Hand-over note after the visit to the airport's terminal services

They want a wheeled guide robot for the arrivals and customs halls. It has a head that shows a face, a touch screen on its chest and two arms that only gesture. It greets people, answers questions, reads cards and codes, prints a slip, leads the way and drives back to its charger. We would sell it through service contractors, about 150 a year.

What they need:
- No taller than 1.5 m. Screen centre 800 to 1,100 mm up, for wheelchair users.
- Passes, and turns round in, 600 mm gate lanes with its arms down.
- 38 kg, since two people lift it into a van.
- 24 V, 55 W as the day's mean, 8 hours on a charge.
- At least 0.6 m/s on polished stone that may be wet. Door sills of 8 mm, ramps of 1:12, open stairs and escalators nearby.
- The face turns at least 50° to each side and nods at least 10° each way.
- People lean on it and children shove it. The operator asks what push it stands.
- ISO 13482 applies.

What it must fit:
- Our wall dock: 24 V, 3 A, contacts 163 and 180 mm above the floor, infrared beacon at 143 mm.
- The 58 mm paper rolls that the desks stock.
- Their enquiry software, laid out for a 10.1 inch landscape touch screen.

Contractors carry only hand tools. They must change the battery with the robot standing, and want single spare parts.

Works cost should stay under 6,000 euros, tooling spread over three years.

We have an assembly hall, a paint booth and an electronics bench. Our suppliers cover moulding in plastic and rubber, castings, machining, gears, extrusions, welding, sheet metal, thermoforming, printing in plastic and metal, joinery, springs, harnesses and circuit boards.

## Design

**A slim robot that gets shoved**

The lane and the shoves pull against each other. A 560 mm base would stand firmest, but leaves 20 mm a side in a 600 mm lane. I choose a 458 mm tub with a rubber bumper 465 mm across. With the arms hanging, the shoulders sweep a 487 mm circle, which leaves 56 mm a side.

The parts add up to an estimated 42.7 kg, or 419 N, with the centre of mass 339 mm up. The load cases are that weight on one drive wheel or on two support wheels, a push at the chest, an 8 mm sill and a 1:12 ramp.

**Six wheels that all touch**

Two driven wheels on the middle line let it turn on the spot. Support wheels stand before and behind. Swivel castors of 75 mm with 30 mm of trail sweep 68 mm round their pivots, so, kept within the tub's 229 mm radius, their contact points can swing in to 131 mm from the centre. Omni wheels have no trail. Mine stand 98 mm to the side and 147 mm fore and aft, 177 mm from the centre. The price is that their treads show under the tub.

Rigid drive wheels would lose grip where a ramp begins. There the middle wheels must drop 147 mm × sin 2.38° = 6.1 mm, and rise as much at the crest. Each drive therefore slides on two 12 mm steel rods, 7 mm down and 6.5 mm up, under two springs of 2.35 N/mm. With 6 mm up, the stops would meet 0.1 mm too soon at the crest; the last half millimetre lets the robot lean further, and costs about 1 N m of the push that it stands. Each tyre carries 100 N.

The chassis is one 6 mm steel plate, bent low under the motors and high over the omni wheels' beams. Those beams are solid steel bar, about 2.5 kg each: ballast at the lowest place available.

**What the wheels must push**

Climbing the ramp takes 419 N × 0.083 × 0.085 m / 2 = 1.5 N m per wheel, and accelerating at 1 m/s² another 1.8. A 60 W, 24 V motor gives 0.2 N m × 36 × 0.7 = 5 N m through its reducer. At 480°/s a 170 mm wheel runs 0.71 m/s. The spring-applied brake holds 0.1 × 36 = 3.6 N m.

With all 420 N on one tyre, the outer of its two 6004 bearings carries 420 × 41 / 12 = 1.4 kN, against a static rating of 5 kN.

At an 8 mm sill the leading omni wheels, with about 110 N on them, need 110 × 0.78 = 86 N of thrust. The tyres give 200 × 0.6 = 120 N on dry stone. A 25 mm sill would need about 310 N.

**Seeing the edge of a stair**

Stopping from 0.71 m/s at 1 m/s², with 0.1 s to react, takes 325 mm. Four floor sensors look out and down through an 18 mm slit round the base, and meet the floor 470 mm beyond the omni wheels' axles, forward and backward. On wet stone, with friction of 0.3, the tyres still bear 60 N / 42.7 kg = 1.4 m/s². The lidar uses the same slit; six standoffs that carry the upper body cast narrow shadows in it.

**A frame inside a thin skin**

A 4 mm aluminium deck stands on the standoffs. In steel it would weigh about 3 kg more, and the robot is already too heavy. Four posts of 20 mm slotted aluminium profile rise to the shoulder plate. A welded frame would need a fixture and fixed brackets; the slots let trays, display and rear shell bolt on at their own heights.

The cost aim decides the skin. A mould for a shell 700 mm high costs tens of thousands of euros, spread over 450 robots. Vacuum-formed ABS needs only a plug and a routing jig. It asks for draft, so the torso parts in a plane leaning back 4° and its flanks taper. Formed walls scatter, so small glued pieces set the fits: lips, bosses and blocks of sintered nylon, which need no tool. The neck cover swells above its tube and would lock on a forming plug, so it is printed in ABS.

Trays, head brackets and the display's bracket are laser-cut sheet. The bearing housings of wheels, shoulders and head turn are turned or milled aluminium. Shafts are turned steel, and gears are hobbed.

**Arms and head that give way**

An arm weighs about 0.4 kg and needs at most 0.4 × 9.81 × 0.15 m = 0.6 N m. A stepper with a 14:1 reducer is rated for 2 N m at the shoulder and costs less than a servo actuator. A coupling slips at 2.5 N m, so the drive presses the tip with 9 N at most.

The head turns through a 24-tooth steel pinion and a 72-tooth acetal gear. Its 60 rpm motor could turn it at 120°/s; 60°/s is enough. With only 60° each way, the leads pass slack through a hollow sleeve of 22 mm bore, and a slip ring is needless.

For the nod, a direct gear drive would let the head sink when power fails. A single-start worm with a 4° lead angle holds it. The head, about 1.2 kg, needs at most 1.2 × 9.81 × 0.1 m = 1.2 N m; the drive is rated for 2 N m, and 3 N m at its peak. Both head drives have tolerance rings that slip when a hand forces them.

**Power, stop and leads**

A 24 V, 20 Ah pack holds 480 Wh, or 8.7 hours at 55 W. Motors, battery, computers, displays, sensors, printer and card reader are bought.

For ISO 13482, a latching stop button acts through a two-channel safety relay on two contactors in series, and cuts the brake coils too. The computers stay on. The bumper and floor sensors stop the wheel driver directly.

Power and data rise through two grommets in the deck, then between and behind the rear posts. The head's leads pass a rounded eye that keeps them off the gears.

**Building and opening it**

Chassis, beams and wheel drives come first, then lidar, battery and base cover, deck and posts, skirt, shoulders, neck, trays, torso shells, head and arms. The tub's two halves go on last. Four screws free them with the robot standing. The battery, its plug and a two-screw gate lie behind the front half. The slot panel is held by magnets, so the printer behind it is quick to reach.

A skirt glued to its blocks on one robot might fit no other. Its blocks are therefore glued in a jig with the deck's holes, and their 5.5 mm holes leave the M4 screws 0.75 mm each way. A new skirt goes on from above, once torso shells, display, head and shoulders are off. Sonars, face display and face cameras clip in, as glue would tie each of them to its shell.

**Check against the brief**

- Height 1.5 m: met, 1,305 mm level and about 1,320 mm with the face tilted up.
- Screen centre: met, 929 mm.
- 600 mm lane: met, 487 mm when turning with arms hanging. An arm raised forward widens that to about 640 mm, so it must come down first.
- 38 kg: missed, at an estimated 42.7 kg. The solid beams account for about 5 kg; I keep them for stability.
- 24 V: met. 8 hours: not shown. A new pack gives 8.7 hours at 55 W, but an aged one misses once about 8% of its capacity is gone; the 55 W mean is to be tested.
- 0.6 m/s: met, 0.71 m/s.
- 8 mm sill: missed on wet stone, where the tyres give 60 N of the 86 N needed; dry, to be tested, square and slowly.
- 1:12 ramp: to be tested; the crest asks for 6.1 mm of rise, and the drives have 6.5 mm.
- Stair edges and wet stone: to be tested.
- Escalators: not shown. Their first steps lie level with the floor, so the floor sensors see no edge.
- Head: met, 60° each way and a 15° nod each way.
- Push: rocking starts at about 219 N × 0.147 m = 32 N m fore and aft, and sooner sideways. The suspension stops then catch it. I estimate that it holds 50 N m, which is 53 N at the chest or about 39 N at the head. Beyond that, pushed sideways or with its wheels braked, it falls. This is the weakest point, and the price of the slim base.
- ISO 13482: not shown; risk assessment and performance levels of the stops have to be worked out, then tested.
- Dock heights: met, strips at 163 and 180 mm, receiver at 143 mm. Dock voltage: not shown; a full pack stands at 29.4 V, not 24 V.
- 10.1 inch screen: met, landscape. 58 mm paper: met in width; the desks must say whether their rolls fit the 54 mm high printer.
- Battery change with hand tools, robot standing: met by layout; the time is to be tested.
- Single spare parts: met for the skirt and the units that are screwed on or clipped in; missed for both torso shells, as the front one's bosses and lips are glued in place on each robot to suit its own tray and rear shell, and for speakers, code scanner, dock receiver and touch key, which are glued in.
- 6,000 euros: not costed. Formed skins, nylon pieces without tools and stepper shoulders serve it. Before release, parts, labour and tooling have to be summed from quotes.

**What comes next**

None of this is in the model below yet. All seven points hold up its release.

1. Push: widen the base to 560 mm and set the wheels 47 mm further out, for up to 419 N × 0.047 m = 20 N m more. Then measure how hard people lean and shove, and add ballast until it stands that, with stiffer springs so that the tyres keep their share of the weight.
2. Ramp: give the drives of the wider base 9 mm each way, as it asks for 194 mm × sin 2.38° = 8.1 mm.
3. Wet sill: test a grippier tread and a run-up, at the final weight. The tread needs a friction of 0.47, as the drive wheels meet the 8 mm edge at 25°; failing that, all wheels must be larger.
4. Lifting: ask the buyer whether a third person or a tail lift may load it, since points 1 and 6 add weight.
5. Spares: work out a jig that sets the front torso shell's bosses and lips to fit any tray and rear shell, though formed walls scatter, and screw or clip in speakers, code scanner, dock receiver and touch key.
6. Power: fit a larger pack. Add a step-up charger unless the dock charges to 29.4 V.
7. Escalators: bar them in the robot's map, and ask the airport for a barrier that the lidar sees.

design.py (build123d, millimetres) builds the pieces and their assembly, and ends with product, the parts list, where each made piece names the folder of its shop programs. Its other words: bodies: what moves as one, the first standing still; joins: how the copies of a body hold; joints: a tree, each at 0 in the pose drawn; stops: copies that meet at the end of a range; couples: gears, screws, belts and cables; rolls: how it runs on the floor; springs: their two ends; cables: drawn only; order: each copy with the way it comes from, and how far; show: about six seconds of the product at work; along: threaded on before the wire is fixed; yearly: how many are made in a year; spec: the ratings, loads, sizes and flows of such a product; drives: what moves each axis; tools: tool points with their payload. Part 1 of 5:

FILE: design.py
"""Airport guide service robot: two driven wheels, two shoulders, head yaw and head pitch. It faces -y; its left side is +x."""

import math
from functools import cache
from itertools import accumulate

from build123d import *


# ---------------------------------------------------------------- the skin
WALL, ARM_WALL, TRIM_WALL = 3, 2, 2
GAP, GLUE, WIDE_GLUE = 0.6, 0.1, 0.18  # a seam between shells, a bond line, and one that takes up the scatter of a formed wall

# Base: a tub in two halves with a step for the bumper band, a cover, the lidar slit, and the skirt over it
BASE_R, TUB_BOTTOM, TUB_ROUND, TUB_STEP_R = 229, 62, 42, 224.5
BAND_Z, BAND_H, BAND_T, BAND_NOSE = 101, 18, 8, 5  # the band stands 3.5 proud of the shell and 2.5 of the sonars, and switches after 1.5
BASE_SEAM_Z, SLIT_Z, SKIRT_Z, COVER_ROUND = 190, 212, 230, 6
SONAR_D, SONAR_HOLE, BASE_SONAR_Z, BASE_SONAR_ANGLES, BELLY_SONAR_Z = 25, 22, 162, (-60, 0, 60), 558
SONAR_RIM, SONAR_CUP_D, SONAR_CUP, SONAR_FACE_D = 1.6, 22, 2.5, 15
LIDAR_NOTCH_W, LIDAR_NOTCH_R = 88, 220

# Skirt and torso: height, half width, front, back, and how square the front and the back are (0 an ellipse)
BODY_ROWS = [(214, 228, -228, 228, 0, 0), (242, 223, -223, 223, 0, 0), (262, 208, -208, 208, 0, 0), (281, 193, -193, 193, 0, 0),
             (307, 180, -180, 180, 0, 0), (370, 166, -166, 166, 0, 0), (440, 155, -151, 154, 0.04, 0), (520, 149, -141, 147, 0.17, 0.05),
             (620, 152, -138, 145, 0.32, 0.1), (720, 157, -136, 144, 0.5, 0.12), (810, 165, -129, 143, 0.7, 0.16), (880, 175, -114, 141, 0.8, 0.25),
             (940, 184, -91, 138, 0.78, 0.4), (1000, 186, -60, 135, 0.58, 0.58), (1034, 171, -42, 131, 0.34, 0.66), (1055, 142, -24, 123, 0.18, 0.58),
             (1066, 101, 0, 107, 0.05, 0.4), (1070, 45, 26, 78, 0, 0.1)]
SEAM_Z, PART_LEAN, FLANK_DRAFT = 364, 4, 3  # the shells part in a plane that leans back from the skirt's seam
APRON_TOP_W, APRON_W, APRON_Z, APRON_R = 168, 116, 301, 16
SCREEN_AT, SCREEN_TILT, SCREEN_W, SCREEN_H = (0, -101, 929), 32, 218, 136
CONSOLE_W, CONSOLE_H, CONSOLE_R, CONSOLE_DRAFT = 244, 164, 8, 10
CHIN_AT, CHIN_TILT = (0, -146, 856), 20  # the face under the display
CORBEL_AT, CORBEL_WAY = (122, -143, 852), (0.62, -0.56, -0.55)
GRILLE, GRILLE_PITCH, GRILLE_D = [(35, -13), (88, -13), (71, -43), (30, -39)], 4, 1.5
SCANNER_V, SCANNER_W, SCANNER_H, SCANNER_LENS_AT, SCANNER_LENS_D = -29, 25, 17, (6, 2), 7
HEX_WINDOW, HEX_LOW, WINDOW_SCREW_AT = [(25, 407), (40, 462), (22, 504)], 399, (31, 455)
PANEL_TOP, PANEL_BOTTOM, PANEL_TOP_W, PANEL_LOW_W, PANEL_R, PANEL_T, PANEL_BLEND = 804, 595, 156, 124, 42, 3, 2
BAY_W, BAY_Z, BAY_TOP, BAY_R = 108, 614, 794, 8  # the opening behind the slot panel
SLOT_Z, SLOT_W, SLOT_H = 754, 90, 7
RING_Z, RING_D, RING_ID, BUTTON_D = 659, 68, 48, 9
TRIM_INNER = [(81, 563), (95, 637), (111, 716), (128, 792), (144, 860), (158, 922), (166, 972), (167, 1008), (160, 1038)]  # x, z on the front shell
TRIM_OUTER = [(83, 563), (99, 637), (119, 720), (141, 800), (160, 864), (175, 918), (184.5, 965), (185, 997), (168, 1036)]
TRIM_VIEW = (0.78, -0.6, 0.18)
OVAL_AT, OVAL_L, OVAL_W = (127, 3, 1050), 46, 18  # cover of a microphone on the left shoulder
COLLAR_W, COLLAR_L, COLLAR_Y, COLLAR_Z, COLLAR_DISH_Z, COLLAR_GAP, NECK_D = 162, 140, 41, 1040, 1056, 1, 103
BACK_PAD_W, BACK_PAD_Y, BACK_PAD_Z, BACK_PAD_TOP = 156, 150, 450, 980  # flat land for hatch and stop button
HATCH_W, HATCH_Z, HATCH_TOP, HATCH_T, HATCH_LAP = 140, 495, 825, 2, 18
VENT_ZS, VENT_W, VENT_H = range(528, 570, 10), 70, 4
STOP_BUTTON_Z, STOP_BUTTON_HOLE, PUSH_BUTTON_X, PUSH_BUTTON_HOLE = 940, 22.5, 48, 16.5  # 22 mm and 16 mm panel holes
LIP_T, LIP_LAP, LIP_PLAY, LIP_SCREW_BACK = 2.5, 16, 0.4, 9  # lips behind the seams
FLANK_LIP, SHOULDER_LIP, LIP_SCREW_ZS, SKIRT_LIP_ANGLES = (130, 560, 845), (92, 965, 1080), (580, 825, 985), (0, 60, 120, 180, 220, 320)  # inner end, from and to

# Axes
AXLE_Z, TRACK, WHEEL_D, WHEEL_W, DROOP, BUMP = 85, 332, 170, 32, 7, 6.5  # the crest of a 1:12 ramp asks for 6.1 up
SHOULDER_Y, SHOULDER_Z, ARM_BACK, ARM_FORWARD = 39, 922, 20, 90
NECK_Y, HEAD_YAW, YAW_RANGE = 50, 22, 60
PITCH_Z, PITCH_RANGE = 1165, 15

# Head, in the frame of its face: depth behind the display, half width, chin, crown, squareness
FACE_AHEAD, FACE_Z, FACE_RAKE, HEAD_SEAM = 132, 1207, 10, 82
HEAD_FRONT_ROWS = [(-6, 111, -88, 81, 0.78), (-3, 118, -91, 87, 0.68), (7, 126, -94, 94, 0.53), (30, 135, -96, 104, 0.36), (58, 141, -98, 110, 0.28), (82, 143, -100, 113, 0.25), (96, 144, -101, 114, 0.25)]
HEAD_REAR_ROWS = [(68, 144, -101, 114, 0.25), (82, 143, -100, 113, 0.25), (125, 138, -95, 109, 0.2), (165, 123, -82, 98, 0.12), (200, 93, -58, 77, 0.05), (220, 52, -26, 47, 0), (226, 14, 0, 21, 0)]
BEZEL = [(66, -80), (103, -52), (103, 34), (82, 48), (74, 67), (0, 74)]  # half outline: corners, and their radii
BEZEL_RADII = (60, 48, 26, 12, 14, 400)
BEZEL_RIM, FACE_W, FACE_H, FACE_BEVEL, FACE_BEVEL_ANGLE = 5, 166, 94, 2.2, 60
EYE_X, EYE_V, EYE_D, MIC_PITCH, MIC_D = 35.5, 61, 13, 12, 3
EAR_DEPTH, EAR_V, EAR_D, EAR_RISE, EAR_SAG, EAR_PORT_D = 128, 12, 84, 14, 9, 62
EAR_LAMP_DEPTH, EAR_WALL, EAR_LAND = 13, 2, 1  # the rim ends in a land, and in no feather edge
NECK_SLOT_W, NECK_SLOT_BACK, NECK_SLOT_FRONT = 110, 74, 82
# The neck's hood is round about the pitch axis, so that the slot's edge stays 2 to 5 from it all through the nod
HOOD_W, HOOD_FRONT_R, HOOD_BACK_R, HOOD_SIDE_R, HOOD_ROUND, HOOD_WALL = 105, 99.5, 76, 57.5, 8, 1.5
HOOD_LOW, HOOD_LOW_R, HOOD_TOP, HOOD_SLOPE = 1084, 230, 1146, 9.5

# Arms, teardrop sections: distance from the robot's middle, radius at the shoulder, reach, radius at the tip
ARM_SEAM_X = 205
ARM_INNER_ROWS = [(196, 62, 278, 12), (197.5, 66.5, 282.5, 16.5), (201, 69.3, 285.3, 19.3), (205, 70, 286, 20), (213, 70.8, 286.8, 20.8)]
ARM_OUTER_ROWS = [(197, 70.8, 286.8, 20.8), (205, 70, 286, 20), (210, 67.5, 273, 18), (214.5, 63, 240, 17), (219, 58, 190, 17), (224, 52, 118, 20), (228.5, 44, 58, 28), (230, 37, 38, 34)]
ARM_HUB_D, ARM_CAP_D, ARM_CAP_T, ARM_PORT_D, SHOULDER_PORT_D = 54, 68, 2, 40, 50
ARM_CORE_T, ARM_SPINE, CAP_FINGER, CAP_BARB = 4, 150, (6, 1.2, 10), 0.6
INSERT_DROP, INSERT_H, INSERT_W = 195, 35, 13

# ---------------------------------------------------------------- the inside, all of it
SHEET, PLATE, CHASSIS_T, BEND_R = 1.5, 4, 6, 1.5
EDGE_BREAK = 0.3  # on the cut edges of the chassis, which are drawn square

# Chassis: one bent plate, low under the motors and high over two solid axle beams. Their omni wheels have no trail and need no room to swivel, so they stand at the tub's rim, where their treads look out under it
#   42.7 kg with its centre 339 high, 100 N on each sprung tyre. 31 N m fore or aft (20 sideways) rocks it on its springs; their stops catch it within 5.5 degrees, and it holds 50 N m or more every way:
#   53 N at the chest, 13% of its weight. The wheel brakes give 29 N m, and the controller brakes with half of that.
CHASSIS_R, FLOOR_Z, WING_Z, STEP_Y, WHEEL_BAY_X, WHEEL_BAY_Y = 198, 39, 70, 79, 146, 92
OMNI_X, OMNI_Y, OMNI_D, OMNI_W, OMNI_GAP, OMNI_BAY_Y = 98, 147, 75, 26, 3, 116
ROLLERS, ROLLER_D, ROLLER_L, OMNI_AXLE_D, OMNI_THREAD, OMNI_THREAD_L = 6, 12, 23, 10, 8, 14  # rollers in each of two rows
BEAM_YS, BEAM_H, BEAM_SCREW_X, BEAM_SINK_D, BEAM_SINK = (110, 160), 40, 50, 10, 5.5  # bar 50 x 40
GATE_W, GATE_FRONT, GATE_H, GATE_SCREW_AT = 72, -194, 26, (26, -186)
FUSE_BOX, FUSE_BOX_AT, FUSE_BOX_SCREW_Y, DIODE, DIODE_AT, TUB_SOCKET, TUB_SOCKET_AT = (24, 44, 26), (-135, -115), 14, (24, 24, 11), (138, 112), (20, 16, 14), (142, -118)
BRAKE_TERMINAL, BRAKE_TERMINAL_AT = (24, 44, 16), (-135, 115)
UNIT_EAR, UNIT_EAR_W = 13, 14  # the ears by which driver, relay, contactors and chopper are screwed down from above
TUB_BLOCK_R, TUB_BLOCK_ANGLES, TUB_PLAY = 190, (69, 111, 249, 291), 0.3
TUB_BRACKET_W, TUB_BRACKET_R, TUB_BRACKET_SCREW_Y, TUB_SCREW_Z, TUB_SCREW_ANGLE = 38, 220, 10, 160, 3
BATTERY_W, BATTERY_L, BATTERY_H, BATTERY_Y = 130, 105, 112, -112
BATTERY_PLUG_AT, BATTERY_PLUG, BATTERY_NOSE, PLUG_BARB = (-40, 118), (28, 16, 24), (22, 10, 8), 0.5  # in the pack's front, behind the front tub
STRAP_FOOT_X, STRAP_SCREW_X, STRAP_SCREW_YS, STRAP_YS = 82, 75, (-108, -155), (-180, -96)
LIDAR_Y, LIDAR_Z, LIDAR_D, LIDAR_H, LIDAR_SCREW = -150, 190, 76, 41, 20
DRIVER_W, DRIVER_L, DRIVER_H, DRIVER_Y = 124, 72, 30, 130
STANDOFF_AT, STANDOFF_D, DECK_Z, DECK_R = [(112, -102), (112, 102), (48, 178)], 16, 233, 215
RISER_AT, GROMMET_HOLE = (112, 128), 24  # where the cables cross the lidar's plane, behind a standoff
SKIRT_BLOCK_R, SKIRT_BLOCK_COUNT, BLOCK_T = 150, 5, 3
DOCK_W, DOCK_Z, DOCK_Y, DOCK_T, DOCK_FOOT_W, DOCK_FOOT_YS, DOCK_SCREW_AT = 100, 128, 223, 4, 56, (170, 195), (14, 180)  # all on it lies behind the bumper
STRIP_L, STRIP_W, STRIP_T, STRIP_ZS, STRIP_SCREW_X, DOCK_PORT_X, DOCK_PORT_Z = 84, 10, 3, (180, 163), 32, 29, 143
SWITCH_HOLE, SWITCH_WELL, RECEIVER_D = (30, 11), (38, 19, 8), 12  # 30 x 11 cut-out of a rocker switch

# Deck. The floor sensors look out and down through the lidar's slit, and see the floor 470 ahead of the leading wheels either way.
#   A stop from 0.71 m/s takes 325, with 0.1 s to react and 1 m/s2; on wet stone, at a friction of 0.3, the tyres bear 1.4 m/s2.
CLIFF_X, CLIFF_ANGLES, CLIFF_R, CLIFF_Z, CLIFF_TILT, CLIFF_SCREW_R, CLIFF_PEG_R, CLIFF_NOTCH = 40, (80, 100, 260, 280), 154, 253, 62, 120, 140, (172, 18)  # each looks away from a point CLIFF_X beside the middle
STOP_RELAY, STOP_RELAY_AT, CONTACTOR, CONTACTORS, CHOPPER, CHOPPER_AT = (76, 46, 60), (0, 30), (40, 44, 46), [(-97, 52), (-97, 2)], (44, 80, 28), (98, 24)

# Wheel drive: z along the axle from the robot's middle, y up
MOTOR_SIZE, MOTOR_BACK, MOTOR_FACE, MOTOR_OFFSET, MOTOR_BOLT, MOTOR_SHAFT_D = 80, 4, 112, 15, 33, 12  # 80 mm square flange
BRAKE_D, BRAKE_L, BRAKE_LEVER = 52, 30, 64
CARRIER_FACE, CARRIER_W, CARRIER_LOW, CARRIER_EAR, CARRIER_TOP, CARRIER_LIP = 146, 144, -27, 23, 57, 3
WHEEL_BEARING, WHEEL_BEARING_ZS = (20, 42, 12), (119, 131)  # 6004
HUB_STEPS = [(20, 114, 143), (25, 143, 156), (60, 156, 164), (20, 164, 170)]  # diameter, from, to
HUB_BOLT_R, KEY_W, KEY_TO = 23, 4, 7.8  # DIN 6885 key 4 x 4
ROD_X, ROD_Y, ROD_D, ROD_TOP_D, TIE_Z, TIE_T, TIE_POST_Y = 129, 59, 12, 16, 195, 4, 25
ROD_PLAY, ROD_FOOT, ROD_HEAD = 0.08, 2, 1.5  # each rod's ends sit this deep in milled seats of chassis and tie plate
BUSH_D, BUSH_L, BUSH_FLANGE_D, BUSH_FLANGE = 14, 15, 20, 1
SPRING_D, SPRING_WIRE, SPRING_COILS, SPRING_FREE = 21, 2, 10, 100  # 2.35 N/mm: with the drive's own 35 N each tyre carries 100 N, and 67 N at full droop

# Frame: four posts of 20 mm profile with 6 mm slots, a tray before and one behind
POST, POST_X, POST_YS, POST_TOP, POST_CORE = 20, 60, (-25, 85), 872, 4.2
POST_SLOT = [(3.1, 10), (3.1, 8.2), (5.5, 8.2), (5.5, 6.6), (2.8, 3.9)]
FRONT_TRAY_Y, FRONT_TRAY_W, FRONT_TRAY_FOOT, FRONT_TRAY_Z, FRONT_TRAY_TOP, FRONT_SCREW_ZS = -108, 92, 98, 400, 800, (450, 730)
BOSS_X, BOSS_ZS, TRAY_PIN_D, TRAY_PIN_L, TRAY_PIN_OUT = 86, (420, 765), 3, 18, 4
VESA, DISPLAY_BACK, DISPLAY_GASKET, DISPLAY_GAP, DISPLAY_SCREW_ZS = 75, (110, 96, 12), 2, 1.4, (820, 858)  # VESA 75
PRINTER_Z, PRINTER_W, PRINTER_H, DEPTH_CAMERA_Z, MAGNET_X, MAGNET_ZS = 750, 68, 54, 455, 37, (640, 698)
READER_Z, TRAY_PORT_D = 600, 18  # the reader lies clear of the light board's copper
REAR_TRAY_T, REAR_TRAY_W, REAR_TRAY_Z, REAR_TRAY_TOP, SHELL_SCREW_ZS, HATCH_SCREW_ZS = 2, 144, 455, 865, (472, 850), (508, 812)
BOARD_SIZE, BOARD_T, BOARD_HOLE, POWER_BOARD_Z, JOINT_BOARD_Z = 100, 1.6, 45, 745, 635
COMPUTER_W, COMPUTER_H, COMPUTER_T, COMPUTER_ZS, FAN_Z, FAN = 92, 120, 36, (645, 775), 548, 50
LAMP_D, LAMP_SCREW_X, LAMP_LED_R, LAMP_LEDS, LAMP_PORT_D, LAMP_PLUG = 58, 12, 26, 12, 5, (0, 13)
POWER_PLUGS = {"battery": (28, -41), "drives": (4, -41), "joints": (-20, -41), "safety": (-34, -41), "computer 2": (-31, 43), "computer 1": (-11, 43), "display": (-1, 43), "fan": (9, 43), "printer": (28, 43)}
JOINT_PLUGS = {"left arm": (-27, 42), "supply": (0, 42), "right arm": (27, 42), "left encoder": (-43, 26), "yaw encoder": (-43, 12), "yaw": (-43, -6), "ears": (-43, -26), "right encoder": (43, 26),
               "pitch encoder": (43, 12), "pitch": (43, -6), "ring": (43, -26), "dock": (-31, -43), "sonars": (-19, -43), "stopped": (-7, -43), "computer": (5, -43), "belly": (18, -43), "key": (30, -43)}

# Shoulder drive: z along its axis from the robot's middle, y up
STEPPER, STEPPER_BACK, GEARBOX_BACK, STEPPER_FACE, STEPPER_PILOT, STEPPER_BOLT_R, STEPPER_SHAFT_D = 42, 16, 54, 89, 22, 14, 8  # 22 mm pilot, four M3
HOUSING, HOUSING_BACK, HOUSING_FACE, HOUSING_ROOM, HOUSING_ROOM_END, HOUSING_BOLT = 60, 92, 152, 38, 123, 24
ARM_BEARING, ARM_BEARING_ZS = (12, 28, 8), (126, 144)  # 6001
ARM_SHAFT_STEPS = [(12, 110, 152), (15, 152, 178), (36, 178, 184)]
CLUTCH_D, CLUTCH_BACK, CLUTCH_END, CAP_T, ENCODER_T, ARM_ENCODER_D, ARM_ENCODER_BOLT_R = 28, 96, 122, 2, 7, 42, 21.5
ARM_STOP_Z, ARM_STOP_R, ARM_STOP_ANGLE, ARM_BOLT_R = 166.5, 25, 84, 12
ARM_LEAD_ANGLE = 45  # the encoder's lead leaves midway between a stop post and an ear
STOP_D, ARM_STOP_DEPTH, DIMPLE_D, DIMPLE = 6, 15, 4.2, 0.8

# Neck: z from the floor
MODULE, BACKLASH, PINION_TEETH, YAW_TEETH, GEAR_W = 1, 0.1, 24, 72, 8
NECK_PLATE_Z, PILLAR_D, PILLAR_AT = 1006, 12, [(40, -2), (40, 92)]
YAW_BEARING, YAW_BEARING_ZS = (30, 42, 7), (977, 1000.5)  # 6806; the upper one stands out of the housing, and centres it in the neck plate
NECK_HOUSING_STEPS, NECK_HOUSING_BOLT_R, YAW_ENCODER_BOLT_R = [(56, 974, 1001), (70, 1001, 1006)], 31.3, 24.5
YAW_BEARING_TOP, NECK_PILOT_D = YAW_BEARING_ZS[1] + YAW_BEARING[2], 31
SLEEVE_STEPS, SLEEVE_BORE, SLEEVE_BOLT_R = [(30, 963, YAW_BEARING_TOP), (34, YAW_BEARING_TOP, 1026), (68, 1026, 1032), (NECK_PILOT_D - 0.1, 1032, 1035)], 22, 24
GEAR_PORT_D, GEAR_SINK_D, GEAR_SINK = 8, 6.5, 3.5  # all screw heads lie inside the yaw gear, and those that hold the head bear on the sleeve's flange
YAW_GEAR_Z, YAW_STOP_R, YAW_STOP_ANGLE = 1018, 28.5, 77
GEARMOTOR_D, GEARMOTOR_L, GEARMOTOR_BOLT, GEARMOTOR_SHAFT = 25, 65, 8.5, 4
PINION_HUB_D, PINION_HUB_Z, PINION_Z, PINION_SCREW_Z = 11, 5, 12, 8.5  # from the motor's face
PINION_WAY_D = MODULE * (PINION_TEETH + 2) + 2  # a notch in the shelf, by which the worm's pinion goes onto its shaft from below
YAW_RING, SMALL_LEAD_IN = (8, 9.5, 7), 0.3  # the tolerance ring slips at 2.4 N m on the head, with 67 N on the teeth
NECK_BASE_D, NECK_BASE_T, CHEEK_X, CHEEK_T, SHELF_Z, NECK_COVER_BOLT_R = 96, 6, 17, 6, 1124, 42
LEAD_EYE, LEAD_EYE_Y, LEAD_EYE_RIM, LEAD_EYE_ROUND = (28, 9), -38, 3, 1.5  # in the motor's shelf: it holds the head's leads off the gears, and passes a USB-A plug
WORM_D, WORM_TEETH, WORM_BEARING, WORM_LUG, WORM_SHIM = 14, 30, (6, 13, 5), 7, 0.5  # single start; F686; the shim is chosen to leave 0.05 to 0.1 of end float
WORM_STEPS = [(8, -12, -10), (16, -10, 9), (11, 9, 13), (14, 13, 19), (9, 19, 20)]  # from the pitch axis
PITCH_BEARING, PITCH_PIN_D, HEAD_HUB_STEPS, HEAD_HUB_BOLT_R = (8, 16, 5), 8, [(10, 24, 36), (26, 36, 43)], 9  # F688
WORM_WHEEL_HUB, PITCH_ENCODER_D, PITCH_ENCODER_BOLT_R, PITCH_STOP_R, PITCH_STOP_ANGLE, BUFFER_ID, BUFFER_D = (16, 8.5), 31, 12.5, 25, 18, 10, 14
PITCH_STOP_STEPS, SLIP_RING = (14, 10.4, 14, 24), (9.5, 16)  # diameter at root and buffer, start and end of the buffer; outside and length
PITCH_SPACER_STEPS, PITCH_SPACER_BORE = [(14, WORM_WHEEL_HUB[1], 16.5), (10.6, 16.5, 18.8)], 8.1  # from the wheel's hub to 0.2 short of a bearing's inner ring
COLLAR_LEG_AT = [(44, 10), (34, 100)]

# Head, in the frame of its face
BRACKET_T, HEAD_LIP_W, HEAD_LIP_LAP = 2, 120, 10
BRACKET_DEPTH, BRACKET_GAP, BRACKET_BOSSES, HEAD_SPACER_AT, HEAD_SPACER_L = 18, 36, [(30, 77), (30, -64)], (28, 56), 150
FACE_MODULE, CHEST_MODULE, FACE_PAD, FACE_PAD_AT = (176, 104, 7), (226, 144, 6), (16, 80, 10), (29, -2)


# ---------------------------------------------------------------- places and features
UP, DOWN, FRONT, BACK, LEFT, RIGHT = (0, 0, 1), (0, 0, -1), (0, -1, 0), (0, 1, 0), (1, 0, 0), (-1, 0, 0)
LOW, HIGH = (Align.CENTER, Align.CENTER, Align.MIN), (Align.CENTER, Align.CENTER, Align.MAX)
SIDES = (1, -1)
PITCHES = {3: 0.5, 4: 0.7, 5: 0.8, 6: 1, 8: 1.25, 12: 1, 16: 1, 22: 1}
CLEAR, COUNTERSINK = {3: 3.4, 4: 4.5, 5: 5.5, 6: 6.6}, 6.8


def sin(angle):
    return math.sin(math.radians(angle))


def cos(angle):
    return math.cos(math.radians(angle))


def at(x=0, y=0, z=0, way=UP):
    """A place whose z points along way; its x is the product's x where it can be."""
    way = Vector(way).normalized()
    across = Vector(0, way.X, 0) if abs(way.X) > 0.999 else Vector(1, 0, 0) - way * way.X
    return Location(Plane((x, y, z), across, way))


def on(points, z, way=UP):
    return [at(x, y, z, way) for x, y in points]


def upright(points, y, way):
    return [at(x, y, z, way) for x, z in points]


def both(*points):
    """Points, and their mirror images across the robot's middle."""
    return [(side * x, *rest) for x, *rest in points for side in SIDES]


def corners(x, y):
    return tuple(both((x, -y), (x, y)))


def shifted(points, *rises):
    return [(x, y + rise) for rise in rises for x, y in points]


def ear_holes(width, x=0, y=0):
    """Of a unit of that width which stands at x, y."""
    return [(x + side * (width / 2 + UNIT_EAR - 6), y) for side in SIDES]


def circle(r, count, start=0):
    return [(r * cos(start + 360 * k / count), r * sin(start + 360 * k / count)) for k in range(count)]


def lifted(places, rise):
    return [place * Pos(0, 0, rise) for place in places]


def within(frames, places):
    return [frame * place for frame in frames for place in places]


def symmetric(half):
    """A closed outline from its half, which runs upward."""
    return [*half, *[(-x, v) for x, v in reversed(half) if x]]


def block(x0, x1, y0, y1, z0, z1, mode=Mode.ADD):
    with Locations(((x0 + x1) / 2, (y0 + y1) / 2, (z0 + z1) / 2)):
        Box(abs(x1 - x0), abs(y1 - y0), abs(z1 - z0), mode=mode)


def boss(places, d, height):
    with Locations(*places):
        Cylinder(d / 2, height, align=LOW)


def bore(places, d, depth):
    with Locations(*places):
        Cylinder(d / 2, depth, align=HIGH, mode=Mode.SUBTRACT)


def core_depth(d, depth):
    return depth + 3 * PITCHES[d]


def tapped(places, d, depth):
    """Blind threads, and the tap drill's hole beyond them."""
    bore(places, d, depth)
    bore(places, d - PITCHES[d], core_depth(d, depth))


def rounded(points, radii):
    """A polygon with a radius at each corner, or one for all."""
    with BuildSketch() as outline:
        Polygon(*points, align=None)
        for point, r in zip(points, radii if isinstance(radii, (list, tuple)) else [radii] * len(points)):
            if r:
                fillet(outline.vertices().sort_by_distance((*point, 0))[0], r)
    face = outline.sketch.face()
    return face if face.normal_at().Z > 0 else -face


def rectangle(x0, x1, y0, y1, r):
    return rounded([(x0, y0), (x1, y0), (x1, y1), (x0, y1)], r)


def disc(x, y, d):
    return Face(Wire.make_circle(d / 2, Plane((x, y, 0))))


def grown(face, by):
    return Face(face.outer_wire().offset_2d(by))


def prism(face, plane, start, end):
    """A face drawn on a plane, extruded along the plane's normal."""
    return Solid.extrude(plane.offset(start) * face, plane.z_dir * (end - start))


def profile(steps, lead_in=0.5):
    """Radius and z along steps (diameter, from, to), with a chamfer on each outer corner."""
    points = []
    for k, (d, start, end) in enumerate(steps):
        before, after = (steps[i][0] if 0 <= i < len(steps) else 0 for i in (k - 1, k + 1))
        points += [(d / 2 - lead_in, start), (d / 2, start + lead_in)] if d > before + 2 * lead_in else [(d / 2, start)]
        points += [(d / 2, end - lead_in), (d / 2 - lead_in, end)] if d > after + 2 * lead_in else [(d / 2, end)]
    return points


def turned(steps, lead_in=0.5):
    """The section of a solid of revolution about z, ready to revolve."""
    return Plane.XZ * rounded([(0, steps[0][1]), *profile(steps, lead_in), (0, steps[-1][2])], 0)


def seat(place, d, depth, lead_in=0.5):
    """A bore with a chamfer at its mouth."""
    bore([place], d, depth)
    with Locations(place):
        Cone(d / 2, d / 2 + lead_in, lead_in, align=HIGH, mode=Mode.SUBTRACT)


def through_seat(d, start, end):
    """A bore along z with a small chamfer at each end."""
    for mouth in (at(z=start, way=DOWN), at(z=end)):
        seat(mouth, d, end - start, SMALL_LEAD_IN)


def countersunk(places, depth):
    """For ISO 10642 M3."""
    r, mouth = CLEAR[3] / 2, COUNTERSINK / 2
    cutter = Solid.revolve(Plane.XZ * rounded([(0, -depth), (r, -depth), (r, r - mouth), (mouth + 2, 2), (0, 2)], 0), 360, Axis.Z)
    add([place * cutter for place in places], mode=Mode.SUBTRACT)


def groove(d, core, start, end):
    add(Solid.make_cylinder(d, end - start, Plane.XY.offset(start)).cut(Solid.make_cylinder(core / 2, end - start, Plane.XY.offset(start))), mode=Mode.SUBTRACT)


def bent(line, t, r):
    """The section of a sheet along its middle line, with square bends of inner radius r."""
    ways = [(Vector(b) - Vector(a)).normalized() for a, b in zip(line, line[1:])]
    normals = [Vector(-way.Y, way.X) for way in ways]
    shifts = [normals[0], *(a + b for a, b in zip(normals, normals[1:])), normals[-1]]
    turns = [0, *(round(a.cross(b).Z) for a, b in zip(ways, ways[1:])), 0]
    edges = [[((Vector(point) + shift * side * t / 2), 0 if not turn else r if turn == side else r + t) for point, shift, turn in zip(line, shifts, turns)][::side] for side in SIDES]
    return rounded([(p.X, p.Y) for edge in edges for p, _ in edge], [radius for edge in edges for _, radius in edge])


def gear_outline(teeth):
    """Involute teeth of 20 degrees; the first stands on +x."""
    r = MODULE * teeth / 2
    base, root, tip = r * cos(20), r - 1.25 * MODULE, r + MODULE
    involute = lambda radius: math.degrees(math.tan(a := math.acos(base / max(radius, base))) - a)
    half = lambda radius: math.degrees((math.pi * MODULE / 2 - BACKLASH) / (2 * r)) + involute(r) - involute(radius)
    spot = lambda radius, angle: Vector(radius * cos(angle), radius * sin(angle))
    edges = []
    for middle in (360 * k / teeth for k in range(teeth)):
        rise, fall = ([spot(radius, middle + side * half(radius)) for radius in (root, r, tip)] for side in (-1, 1))
        edges += [Edge.make_three_point_arc(*rise), Edge.make_line(rise[2], fall[2]), Edge.make_three_point_arc(*fall[::-1]), Edge.make_line(fall[0], spot(root, middle + 360 / teeth - half(root)))]
    return Face(Wire(edges))


def meeting(solid, point, way):
    """Where a line from outside toward point, against way, meets a skin: a place that looks out of it."""
    way = Vector(way).normalized()
    spot, normal = max(solid.find_intersection_points(Axis(point, way)), key=lambda hit: hit[0].dot(way))
    return at(*spot, normal if normal.dot(way) > 0 else -normal)


# ---------------------------------------------------------------- lofted skins
def smooth(rows, count):
    """Rows at even steps on splines through the given ones."""
    knots = [0, *accumulate(math.hypot(b[0] - a[0], max(abs(v - u) for u, v in zip(a[1:4], b[1:4]))) for a, b in zip(rows, rows[1:]))]
    columns = [Edge.make_spline([(t, v, 0) for t, v in zip(knots, column)], parameters=knots).geom_adaptor() for column in zip(*rows)]
    return [[column.Value(knots[-1] * k / (count - 1)).Y() for column in columns] for k in range(count)]


def oval(turn, square):
    """A point of a unit outline between a circle (0) and a rounded square (1)."""
    c, s = cos(turn), sin(turn)
    size = 1 - square + square * (abs(c) ** 5 + abs(s) ** 5) ** 0.2
    return c / size, s / size


def lofted(rings, depth, closed=True):
    """The solid through rings of points, or the one that lies depth under its skin. Open rings are shut by a chord."""
    wires = []
    for k, ring in enumerate(rings):
        below, above, count = rings[max(k - 1, 0)], rings[min(k + 1, len(rings) - 1)], len(ring)
        beside = [ring[-1], *ring, ring[0]] if closed else [ring[0], *ring, ring[-1]]
        moves = [(above[i] - below[i]).cross(beside[i + 2] - beside[i]).normalized() * depth for i in range(count)]
        if k in (0, len(rings) - 1):  # the ends stay flat
            normal = (ring[count // 3] - ring[0]).cross(ring[2 * count // 3] - ring[0]).normalized()
            rise = sum(move.dot(normal) for move in moves) / count
            rise = math.copysign(depth, rise) if abs(rise) > 0.8 * abs(depth) else rise
            moves = [move + normal * (rise - move.dot(normal)) for move in moves]
        points = [point + move for point, move in zip(ring, moves)]
        curve = Edge.make_spline(points, periodic=closed, parameters=list(range(count + closed)))
        wires.append(Wire([curve] if closed else [curve, Edge.make_line(points[-1], points[0])]))
    return Solid.make_loft(wires)


PULL = (0, -cos(PART_LEAN), sin(PART_LEAN))
PARTING = Plane(at(0, 0, SEAM_Z, PULL))
ELEVATION = Plane(at(0, CHIN_AT[1], SEAM_Z, PULL) * Pos(0, -SEAM_Z, 0))  # the front shell as seen along its pull, with x and height as on its belly
REAR_ELEVATION = Plane(Plane((0, BACK_PAD_Y, HATCH_Z), RIGHT, -Vector(PULL)).location * Pos(0, -HATCH_Z, 0))  # likewise the rear shell
SCREEN = Plane(at(*SCREEN_AT, (0, -cos(SCREEN_TILT), sin(SCREEN_TILT))))
CHIN = Plane(at(*CHIN_AT, (0, -cos(CHIN_TILT), -sin(CHIN_TILT))))
TRIM_PLANE, RIGHT_TRIM_PLANE = (Plane(at(way=way)) for way in both(TRIM_VIEW))


@cache
def torso(side, depth=0):
    """The front (-1) or the rear (1) half of the torso, depth under its skin; it runs on past the parting."""
    rings, lean = [], sin(PART_LEAN) / cos(PART_LEAN)
    for z, half, front, back, *square in smooth(BODY_ROWS, 46)[2:]:
        mid, square = (z - SEAM_Z) * lean, max(square[side > 0], 0)
        reach = abs((back if side > 0 else front) - mid)
        draft = sin(FLANK_DRAFT) * min(max(z - SEAM_Z, 0) / 150, 1)
        fall = 2 * lean * min(max(z - SHOULDER_Z, 0) / 100, 1) * (side > 0)  # the shoulders fall toward the back
        flat = [(c * (half - draft * reach * s * (1 - s) ** 2), reach * s) for c, s in (oval(9 * k, square) for k in range(21))]
        past = max(flat[1][1], 10)
        flat = [(half + draft * past, -past), *flat, (-half - draft * past, -past)]
        rings.append([Vector(side * x, mid + side * y, z - fall * y) for x, y in flat])
    return lofted(rings, depth, closed=False)


def parting(side, by):
    """The parting plane moved into the half on that side, and looking into it."""
    return Plane(PARTING.origin - PARTING.z_dir * side * by, PARTING.x_dir, PARTING.z_dir * -side)


@cache
def console(depth=0):
    """The raised frame of the chest display, with its chin and corbels."""
    top = SCREEN.from_local_coords((0, CONSOLE_H / 2, 2))
    facets = [(SCREEN.offset(2).origin, SCREEN.z_dir), (CHIN.origin, CHIN.z_dir), (top, SCREEN.y_dir + SCREEN.z_dir * 0.8)]
    for side in SIDES:
        facets.append((SCREEN.from_local_coords((side * CONSOLE_W / 2, 0, 2)), SCREEN.x_dir * side * cos(CONSOLE_DRAFT) + SCREEN.z_dir * sin(CONSOLE_DRAFT)))
        facets.append(((side * CORBEL_AT[0], *CORBEL_AT[1:]), (side * CORBEL_WAY[0], *CORBEL_WAY[1:])))
    with BuildPart() as body:
        block(-BASE_R, BASE_R, -BASE_R, depth - 15, SLOT_Z - 100, PITCH_Z)
        for point, way in facets:
            split(bisect_by=Plane(at(*point, way)).offset(-depth), keep=Keep.BOTTOM)
        fillet([edge for edge in body.edges() if edge.center().Y < depth - 16], CONSOLE_R - depth)
    return body.part


@cache
def back_pad(depth=0):
    """The flat land on the back."""
    facets = [((0, BACK_PAD_Y, 0), BACK), ((0, BACK_PAD_Y, BACK_PAD_TOP), (0, 1, 1)), ((0, BACK_PAD_Y, BACK_PAD_Z), (0, 1, -1)), *[((side * BACK_PAD_W / 2, BACK_PAD_Y, 0), (side, 0.5, 0)) for side in SIDES]]
    with BuildPart() as body:
        block(-BASE_R, BASE_R, POST_YS[1] - depth, BASE_R, SKIRT_Z, PITCH_Z)
        for point, way in facets:
            split(bisect_by=Plane(at(*point, way)).offset(-depth), keep=Keep.BOTTOM)
        fillet([edge for edge in body.edges() if edge.center().Y > POST_YS[1] + 1], CONSOLE_R - depth)
    return body.part


@cache
def head(rear, depth=0):
    """Half of the head: x across, y up the face, z out of the face; it runs on past the seam."""
    rows = smooth(HEAD_REAR_ROWS if rear else HEAD_FRONT_ROWS, 20)[::-1]
    return lofted([[Vector(half * c, (crown + chin) / 2 + (crown - chin) / 2 * s, -behind) for c, s in (oval(10 * k - 90, max(square, 0)) for k in range(36))]
                   for behind, half, chin, crown, square in rows], depth)


def teardrop(r, reach, tip):
    """Points round a paddle that hangs along -y from its shoulder."""
    length = reach - tip
    flank = math.degrees(math.asin((r - tip) / length)) if length > r - tip else 0
    flank = min(flank, 25)
    upper = [(r * cos(a), r * sin(a)) for a in (90 - (90 + flank) * k / 6 for k in range(7))]
    lower = [(tip * cos(a), tip * sin(a) - length) for a in (-flank - (90 - flank) * k / 4 for k in range(5))]
    half = [*upper, *[tuple(a + (b - a) * share for a, b in zip(upper[-1], lower[0])) for share in (0.12, 0.3, 0.5, 0.7, 0.85, 0.95)], *lower]
    return [*half[::-1], *[(-x, y) for x, y in half[1:-1]]]


@cache
def paddle(outer, depth=0):
    """Half of an arm: z along the shoulder's axis from the robot's middle; it runs on past the seam."""
    return lofted([[Vector(x, y, z) for x, y in teardrop(*sizes)] for z, *sizes in (smooth(ARM_OUTER_ROWS, 24) if outer else smooth(ARM_INNER_ROWS, 9))], depth)


@cache
def tub(depth=0):
    """The base tub as a solid of revolution, depth under its skin."""
    floor, shoulder = BAND_Z - 12 - TUB_ROUND, BAND_Z + BAND_H
    outline = rounded([(0, floor + depth), (TUB_STEP_R - 1 - depth, floor + depth), (TUB_STEP_R + 0.5 - depth, shoulder + 0.2 * depth), (BASE_R - 1.5 - depth, shoulder + 6 + 0.2 * depth),
                       (BASE_R + 0.3 - depth, BASE_SEAM_Z + 12), (0, BASE_SEAM_Z + 12)], (0, TUB_ROUND - depth, 0, 0, 0, 0))
    return Solid.revolve(Plane.XZ * outline, 360, Axis.Z)


@cache
def cover(depth=0):
    outline = rounded([(0, BASE_SEAM_Z - 12), (BASE_R + 0.6 - depth, BASE_SEAM_Z - 12), (BASE_R - 1.2 - depth, SLIT_Z - depth), (0, SLIT_Z - depth)], (0, 0, COVER_ROUND - depth, 0))
    return Solid.revolve(Plane.XZ * outline, 360, Axis.Z)


@cache
def bell(depth=0):
    """The skirt as a solid of revolution, depth under its skin."""
    line = [Vector(half, 0, z) for z, half, *_ in smooth(BODY_ROWS, 100) if z < SEAM_Z + 24]
    line = [point + (line[min(k + 1, len(line) - 1)] - line[max(k - 1, 0)]).cross(Vector(0, 1, 0)).normalized() * depth for k, point in enumerate(line)]
    corners = [line[-1], (0, 0, line[-1].Z), (0, 0, line[0].Z), line[0]]
    return Solid.revolve(Face(Wire([Edge.make_spline(line), *(Edge.make_line(a, b) for a, b in zip(corners, corners[1:]))])), 360, Axis.Z).rotate(Axis.Z, 90)


# ---------------------------------------------------------------- outlines that are routed in the shells
APRON_EDGE = APRON_TOP_W / 2 + APRON_R  # from here outward the seam is level


def beside_apron():
    """What is cut from the front shell round its apron."""
    half = [(APRON_EDGE + 36, SKIRT_Z), (APRON_EDGE + 36, SEAM_Z - 10), (APRON_EDGE + 16, SEAM_Z + 2), (APRON_TOP_W / 2, SEAM_Z + 2), (APRON_W / 2, APRON_Z)]
    return rounded(symmetric(half), (0, 10, 20, APRON_R, APRON_R, APRON_R, APRON_R, 20, 10, 0))


def apron_notch():
    half = [(APRON_W / 2 + GAP, APRON_Z - GAP), (APRON_TOP_W / 2 + GAP, SEAM_Z - 1), (APRON_EDGE + 30, SEAM_Z + 8), (APRON_EDGE + 30, SEAM_Z + 40)]
    return rounded(symmetric(half), (APRON_R, APRON_R, 0, 0, 0, 0, APRON_R, APRON_R))


def panel_outline():
    return rounded(symmetric([(PANEL_LOW_W / 2, PANEL_BOTTOM), (PANEL_TOP_W / 2, PANEL_TOP)]), (PANEL_R, 10, 10, PANEL_R))


def collar_outline(by=0):
    return Face(Wire.make_ellipse(COLLAR_W / 2 + by, COLLAR_L / 2 + by))


def dock_outline():
    return rectangle(-DOCK_W / 2, DOCK_W / 2, DOCK_Z, BASE_SEAM_Z, (3, 3, 0, 0))


def dock_opening():
    return rectangle(-DOCK_W / 2 - GAP, DOCK_W / 2 + GAP, DOCK_Z - GAP, BASE_SEAM_Z + 12, 3 + GAP)


def hex_outline():
    (x, z), *upper = HEX_WINDOW
    with BuildSketch() as outline:
        with BuildLine():
            Polyline(*symmetric([(x, z), *upper]))
            ThreePointArc((-x, z), (0, HEX_LOW), (x, z))
        make_face()
        fillet(outline.vertices(), 2)
    return outline.sketch.face()


def window_edge():
    return grown(hex_outline(), -0.3)


def window_outline(face, width, height, middle=0):
    """A window in a face of the console, as seen along the shell's pull."""
    low, high = (ELEVATION.to_local_coords(face.from_local_coords((0, middle + side * height / 2))).Y for side in (-1, 1))
    return rectangle(-width / 2, width / 2, low, high, 2)


def screen_outline():
    return window_outline(SCREEN.offset(2), SCREEN_W, SCREEN_H)


def scanner_outline():
    return window_outline(CHIN, SCANNER_W, SCANNER_H, SCANNER_V)


def bay_outline():
    return rectangle(-BAY_W / 2, BAY_W / 2, BAY_Z, BAY_TOP, BAY_R)


def hatch_opening():
    return rectangle(HATCH_LAP - HATCH_W / 2, HATCH_W / 2 - HATCH_LAP, HATCH_Z + HATCH_LAP, HATCH_TOP - HATCH_LAP, 12)


def bezel_outline():
    return rounded(symmetric(BEZEL), [*BEZEL_RADII, *BEZEL_RADII[-2::-1]])


def neck_slot_outline():
    return rectangle(-NECK_SLOT_W / 2, NECK_SLOT_W / 2, -NECK_SLOT_BACK, NECK_SLOT_FRONT, (50, 50, 10, 10))


def lidar_notch_outline():
    with BuildSketch() as outline:
        add(rectangle(-LIDAR_NOTCH_W / 2, LIDAR_NOTCH_W / 2, -BASE_R, LIDAR_Y + LIDAR_NOTCH_W / 2, (0, 0, 40, 40)))
        Circle(LIDAR_NOTCH_R, mode=Mode.INTERSECT)
        fillet([corner for corner in outline.vertices() if corner.Y < LIDAR_Y - LIDAR_D / 2 and abs(corner.X) > 1], 3.5)
    return outline.sketch.face()


@cache
def trim_outline():
    """The left gold trim, as seen along TRIM_VIEW."""
    inner, outer = ([TRIM_PLANE.to_local_coords(meeting(torso(-1), (x, 0, z), FRONT).position) for x, z in edge] for edge in (TRIM_INNER, TRIM_OUTER))
    inner, outer = ([(p.X, p.Y) for p in edge] for edge in (inner, outer))
    with BuildSketch() as outline:
        with BuildLine():
            Spline(*inner)
            Line(inner[-1], outer[-1])
            Spline(*outer)
            Line(inner[0], outer[0])
        make_face()
    return outline.sketch.face()


def grille_holes():
    field = rounded(GRILLE, 0)
    spots = [(GRILLE_PITCH * (column + row % 2 / 2), -GRILLE_PITCH * sin(60) * row) for row in range(16) for column in range(25)]
    return [at(*CHIN.from_local_coords(spot), PULL) for spot in both(*[spot for spot in spots if field.is_inside((*spot, 0))])]


@cache
def belly_sonar_place():
    return meeting(torso(-1), (0, 0, BELLY_SONAR_Z), FRONT)


def base_sonar_places():
    return [Rot(0, 0, angle) * meeting(tub(), (0, 0, BASE_SONAR_Z), FRONT) for angle in BASE_SONAR_ANGLES]


def tub_screw_places(side):
    """In the front (-1) or the rear (1) half of the tub, left and right."""
    return [Rot(0, 0, angle) * meeting(tub(), (0, 0, TUB_SCREW_Z), LEFT) for angle in (side * TUB_SCREW_ANGLE, 180 - side * TUB_SCREW_ANGLE)]


def band_port(side):
    return at(0, side * BASE_R, BAND_Z + BAND_H / 2, (0, side, 0))


def paired(place):
    """A place, and its mirror image across the robot's middle."""
    return [at(*point, way) for point, way in zip(both(tuple(place.position)), both(tuple(Plane(place).z_dir)))]


@cache
def lip_screw_places():
    """On the rear shell's flanks, left and right at each height."""
    return [one for z in LIP_SCREW_ZS for one in paired(meeting(torso(1), PARTING.from_local_coords((0, z - SEAM_Z, -LIP_SCREW_BACK)), LEFT))]


@cache
def window_screw_places():
    return paired(meeting(torso(-1), ELEVATION.from_local_coords(WINDOW_SCREW_AT), PULL))


@cache
def ear_place(side):
    spot = Plane(meeting(head(True), (0, EAR_V, -EAR_DEPTH), LEFT))
    return Location(Plane((side * spot.origin.X, spot.origin.Y, spot.origin.Z), z_dir=(side * spot.z_dir.X, 0, spot.z_dir.Z), x_dir=(0, 1, 0)))


SHOULDERS = [at(0, SHOULDER_Y, SHOULDER_Z, way) for way in (LEFT, RIGHT)]
AXLES = [at(0, 0, AXLE_Z, way) for way in (LEFT, RIGHT)]
NECK_PORT = Plane(at(0, COLLAR_Y, COLLAR_Z))
BACK_VIEW = Plane((0, 0, 0), RIGHT, BACK)  # x and height as seen from behind
NECK_AXIS = Pos(0, NECK_Y, 0)
NECK = NECK_AXIS * Rot(0, 0, HEAD_YAW)  # the neck's frame, turned with the head
FACE = at(0, -FACE_AHEAD, FACE_Z, (0, -cos(FACE_RAKE), sin(FACE_RAKE)))  # the head's frame, in that of the neck
HEAD = NECK * FACE

NECK_SLOT = Plane(FACE.inverse() * at(0, 0, PITCH_Z, DOWN))  # in the head's frame

# ---------------------------------------------------------------- where things are fastened
DECK_TOP, SHOULDER_DECK, NECK_DECK = DECK_Z + PLATE, POST_TOP + PLATE, NECK_PLATE_Z + PLATE
OMNI_AXLES = [at(0, y, OMNI_D / 2, way) for y in (-OMNI_Y, OMNI_Y) for way in (LEFT, RIGHT)]
BEAMS, BEAM_BOLTS, BEAM_END = [Rot(0, 0, 180), Location()], both((BEAM_SCREW_X, OMNI_Y)), OMNI_X - OMNI_W / 2 - OMNI_GAP
BEAM_ENDS, BEAM_LOW = lifted(OMNI_AXLES[2:], BEAM_END), WING_Z - CHASSIS_T - BEAM_H
RODS = [(side * ROD_X, y) for side in SIDES for y in (-ROD_Y, ROD_Y)]
TIE_POSTS = [(side * ROD_X, y) for side in SIDES for y in (-TIE_POST_Y, TIE_POST_Y)]
STANDOFFS, RISERS = both(*STANDOFF_AT), both(RISER_AT)
STRAP_BOLTS = both(*[(STRAP_SCREW_X, y) for y in STRAP_SCREW_YS])
LIDAR_HOLES = corners(LIDAR_SCREW, LIDAR_SCREW)
LIDAR_BOLTS, DRIVER_BOLTS = shifted(LIDAR_HOLES, LIDAR_Y), ear_holes(DRIVER_W, 0, DRIVER_Y)
SKIRT_BOLTS, TUB_BRACKET_BOLTS = circle(SKIRT_BLOCK_R, 1, 0), shifted([(ROD_X, 0)], -TUB_BRACKET_SCREW_Y, TUB_BRACKET_SCREW_Y)
TUB_BLOCKS, TUB_BRACKETS, SKIRT_LIPS = ([Rot(0, 0, angle) for angle in angles] for angles in (TUB_BLOCK_ANGLES, (0, 180), SKIRT_LIP_ANGLES))
CLIFF_HOLDERS = [Pos(math.copysign(CLIFF_X, cos(angle)), 0) * Rot(0, 0, angle) for angle in CLIFF_ANGLES]
SKIRT_BLOCKS = [Rot(0, 0, 90 + 360 * k / SKIRT_BLOCK_COUNT) for k in range(SKIRT_BLOCK_COUNT)]
WING_LOW, GATE_TOP, TIE_TOP, DOCK_FOOT_TOP = WING_Z - CHASSIS_T, WING_Z + PLATE, TIE_Z + TIE_T, WING_Z + DOCK_T
GATE_BOLTS, DOCK_BOLTS = both(GATE_SCREW_AT), both(DOCK_SCREW_AT)
FUSE_BOX_HOLES = ((0, -FUSE_BOX_SCREW_Y), (0, FUSE_BOX_SCREW_Y))
FUSE_BOLTS = [*shifted([FUSE_BOX_AT, BRAKE_TERMINAL_AT], -FUSE_BOX_SCREW_Y, FUSE_BOX_SCREW_Y), DIODE_AT, TUB_SOCKET_AT]
DECK_UNIT_BOLTS = [hole for unit, places in ((STOP_RELAY, [STOP_RELAY_AT]), (CONTACTOR, CONTACTORS), (CHOPPER, [CHOPPER_AT])) for place in places for hole in ear_holes(unit[0], *place)]
BATTERY, BATTERY_SOCKET = Pos(0, BATTERY_Y, WING_Z + SHEET), at(BATTERY_PLUG_AT[0], BATTERY_Y - BATTERY_L / 2, BATTERY_PLUG_AT[1], FRONT)
CLIFF_SEAT, CLIFF_BOLT, CLIFF_PEG = at(CLIFF_R, 0, CLIFF_Z, (-sin(CLIFF_TILT), 0, cos(CLIFF_TILT))), (CLIFF_SCREW_R, 0), (CLIFF_PEG_R, 0)  # in a holder
CLIFF_SENSORS = within(CLIFF_HOLDERS, [CLIFF_SEAT])
PUSH_BUTTONS = upright(both((PUSH_BUTTON_X, STOP_BUTTON_Z)), BACK_PAD_Y, BACK)  # reset, and brake release
STRIP_BOLTS = both(*[(STRIP_SCREW_X, z) for z in STRIP_ZS])
MOTOR_BOLTS = shifted(corners(MOTOR_BOLT, MOTOR_BOLT), MOTOR_OFFSET)
HUB_BOLTS = circle(HUB_BOLT_R, 4, 45)
ROD_BORES, ROD_BORE_ENDS = ([at(x, y, ROD_X, way) for x in (ROD_Y, -ROD_Y)] for y, way in ((CARRIER_EAR, BACK), (CARRIER_LOW, FRONT)))  # in the carrier
POSTS = both(*[(POST_X, y) for y in POST_YS])
FRAME_FRONT, FRAME_BACK = POST_YS[0] - POST / 2, POST_YS[1] + POST / 2
TRAY_BACK, BOARD_Y = FRAME_BACK + REAR_TRAY_T, FRAME_BACK + 8
FRONT_TRAY_BOLTS, BOSS_BOLTS = both(*[(POST_X, z) for z in FRONT_SCREW_ZS]), both(*[(BOSS_X, z) for z in BOSS_ZS])
TRAY_PIN_Z = (DECK_TOP + POST_TOP) / 2
TRAY_PINS, VESA_HOLES = both((POST_X, TRAY_PIN_Z)), corners(VESA / 2, VESA / 2)
DISPLAY_FACE = 2 - WALL - DISPLAY_GAP  # along the screen's normal
DISPLAY_SEAT = DISPLAY_FACE - CHEST_MODULE[2] - DISPLAY_BACK[2]
DISPLAY_BOLTS = [at(side * (POST_X + POST / 2), POST_YS[0], z, (side, 0, 0)) for z in DISPLAY_SCREW_ZS for side in SIDES]
PRINTER_HOLES, READER_HOLES, DEPTH_CAMERA_HOLES = corners(PRINTER_W / 2 - 6, PRINTER_H / 2 + 6), ((22, 0), (-22, 0)), ((0, -30), (0, 30))
PRINTER_BOLTS, READER_BOLTS, DEPTH_CAMERA_BOLTS = shifted(PRINTER_HOLES, PRINTER_Z), shifted(READER_HOLES, READER_Z), shifted(DEPTH_CAMERA_HOLES, DEPTH_CAMERA_Z)
FRONT_TRAY_PORTS = [(0, z) for z in (DEPTH_CAMERA_Z + 62, BELLY_SONAR_Z, RING_Z + 42)]
MAGNETS = both(*[(MAGNET_X, z) for z in MAGNET_ZS])
SHELL_BOLTS, HATCH_BOLTS = both(*[(POST_X, z) for z in SHELL_SCREW_ZS]), both(*[(POST_X, z) for z in HATCH_SCREW_ZS])
BOARD_HOLES, COMPUTER_HOLES, FAN_HOLES = corners(BOARD_HOLE, BOARD_HOLE), corners(COMPUTER_W / 2 - 12, COMPUTER_H / 2 - 12), corners(FAN / 2 - 5, FAN / 2 - 5)
BOARD_BOLTS, COMPUTER_BOLTS, FAN_BOLTS = shifted(BOARD_HOLES, POWER_BOARD_Z, JOINT_BOARD_Z), shifted(COMPUTER_HOLES, *COMPUTER_ZS), shifted(FAN_HOLES, FAN_Z)
LAMP_BOLTS = both((LAMP_SCREW_X, 0))
STEPPER_BOLTS, HOUSING_BOLTS = circle(STEPPER_BOLT_R, 4, 45), corners(HOUSING_BOLT, HOUSING_BOLT)
HOUSING_LOW = SHOULDER_DECK - SHOULDER_Z
HOUSING_FEET = [at(x, HOUSING_LOW, z, FRONT) for z in (HOUSING_BACK + 8, HOUSING_FACE - 8) for x in (HOUSING / 2 - 14, 14 - HOUSING / 2)]
CLUTCH_KEY_WAYS = [at(0, HOUSING / 2, z, BACK) for z in (CLUTCH_BACK + 6, CLUTCH_END - 6)]
ARM_ENCODER_BOLTS, ARM_BOLTS = circle(ARM_ENCODER_BOLT_R, 2, 90), circle(ARM_BOLT_R, 4, 0)
ARM_STOPS = both((ARM_STOP_R * sin(ARM_STOP_ANGLE), -ARM_STOP_R * cos(ARM_STOP_ANGLE)))
ARM_LEAD = Rot(0, 0, ARM_LEAD_ANGLE) * at(ARM_ENCODER_D / 2 + 4, 0, ENCODER_T / 2, LEFT)  # the mouth of the encoder's lead sleeve
ARM_STOP_PIN = at(0, -ARM_SHAFT_STEPS[1][0] / 2, ARM_STOP_Z, FRONT)  # in the shaft
SHOULDER_PORTS = lifted(SHOULDERS, 190)
ARM_DIMPLES = [Rot(0, 0, side * 45) * at(0, ARM_BEARING[0] / 2, CLUTCH_END - 6, BACK) for side in SIDES]  # one serves the left arm, one the right
ARM_SHAFTS = [frame * Rot(0, 0, side * 45) for frame, side in zip(SHOULDERS, SIDES)]
PILLARS, SHOULDER_PLATE_PORT = both(*PILLAR_AT), (0, SHOULDER_Y)
COLLAR_LEGS = both(*COLLAR_LEG_AT)
YAW_MOTOR_Y = MODULE * (YAW_TEETH + PINION_TEETH) / 2
GEARMOTOR_BOLTS = both((GEARMOTOR_BOLT, 0))
NECK_HOUSING_BOLTS, YAW_ENCODER_BOLTS, SLEEVE_BOLTS = circle(NECK_HOUSING_BOLT_R, 4, 45), circle(YAW_ENCODER_BOLT_R, 2, 90), circle(SLEEVE_BOLT_R, 4, 45)
YAW_STOPS, YAW_STOP_PIN = both((YAW_STOP_R * sin(YAW_STOP_ANGLE), -YAW_STOP_R * cos(YAW_STOP_ANGLE))), (0, -YAW_STOP_R)
(_, SLEEVE_FLANGE_Z, NECK_BASE_Z), GEAR_BOLTS = SLEEVE_STEPS[2], circle(SLEEVE_BOLT_R, 2)
NECK_COVER_Z, NECK_COVER_BOLTS = NECK_BASE_Z + NECK_BASE_T, circle(NECK_COVER_BOLT_R, 3, 90)
WORM_Y = (MODULE * WORM_TEETH + WORM_D) / 2
WORM_LEAD, WORM_ANGLE = math.pi * MODULE, math.degrees(math.atan(MODULE / WORM_D))
PITCH_MOTOR_Y, CHEEK_FACE = WORM_Y - MODULE * PINION_TEETH, CHEEK_X + CHEEK_T
WORM_LUG_ZS = (PITCH_Z + WORM_STEPS[0][1] - 1, PITCH_Z + WORM_STEPS[-1][2] + WORM_SHIM + 1)  # the faces that look at the worm
WORM_SHAFT_STEPS = [(GEARMOTOR_SHAFT, SHELF_Z + PINION_HUB_Z - PITCH_Z, SHELF_Z + PINION_Z + GEAR_W - PITCH_Z), (WORM_BEARING[0], SHELF_Z + PINION_Z + GEAR_W - PITCH_Z, WORM_STEPS[-1][2] + WORM_SHIM + WORM_LUG)]
WORM_SCREW_Z, HEAD_HUB_SCREW_Z, FLAT = 16, 39.5, 0.5
PIVOTS = [at(0, 0, PITCH_Z, way) for way in (LEFT, RIGHT)]  # in the neck's frame
HEAD_HUB_BOLTS, HEAD_HUB_FACE, PITCH_ENCODER_BOLTS = circle(HEAD_HUB_BOLT_R, 3, 270), HEAD_HUB_STEPS[-1][2], circle(PITCH_ENCODER_BOLT_R, 2, 90)
FACE_BOLTS, HEAD_SPACERS = both(*BRACKET_BOSSES), both(HEAD_SPACER_AT)
HEAD_SPACER_END = -BRACKET_DEPTH - BRACKET_T - HEAD_SPACER_L
RING_LAMP = at(0, -130, RING_Z, FRONT)  # the light board's underside, behind the slot panel

# The gears stand tooth in gap
YAW_MOTOR, PITCH_MOTOR = NECK_AXIS * Pos(0, YAW_MOTOR_Y, NECK_PLATE_Z), NECK * Pos(0, PITCH_MOTOR_Y, SHELF_Z)
YAW_PINION = YAW_MOTOR * Rot(0, 0, (90 - HEAD_YAW - 180 / YAW_TEETH) * YAW_TEETH / PINION_TEETH % (360 / PINION_TEETH) + 90)
PITCH_PINION = PITCH_MOTOR * Rot(0, 0, -90)
WORM_SHAFT = NECK * Pos(0, WORM_Y, PITCH_Z) * Rot(0, 0, 90 + 180 / PINION_TEETH)
WORM_PINION, WORM = WORM_SHAFT * Pos(0, 0, SHELF_Z - PITCH_Z), NECK * Pos(0, WORM_Y, PITCH_Z) * Rot(0, 0, -90)
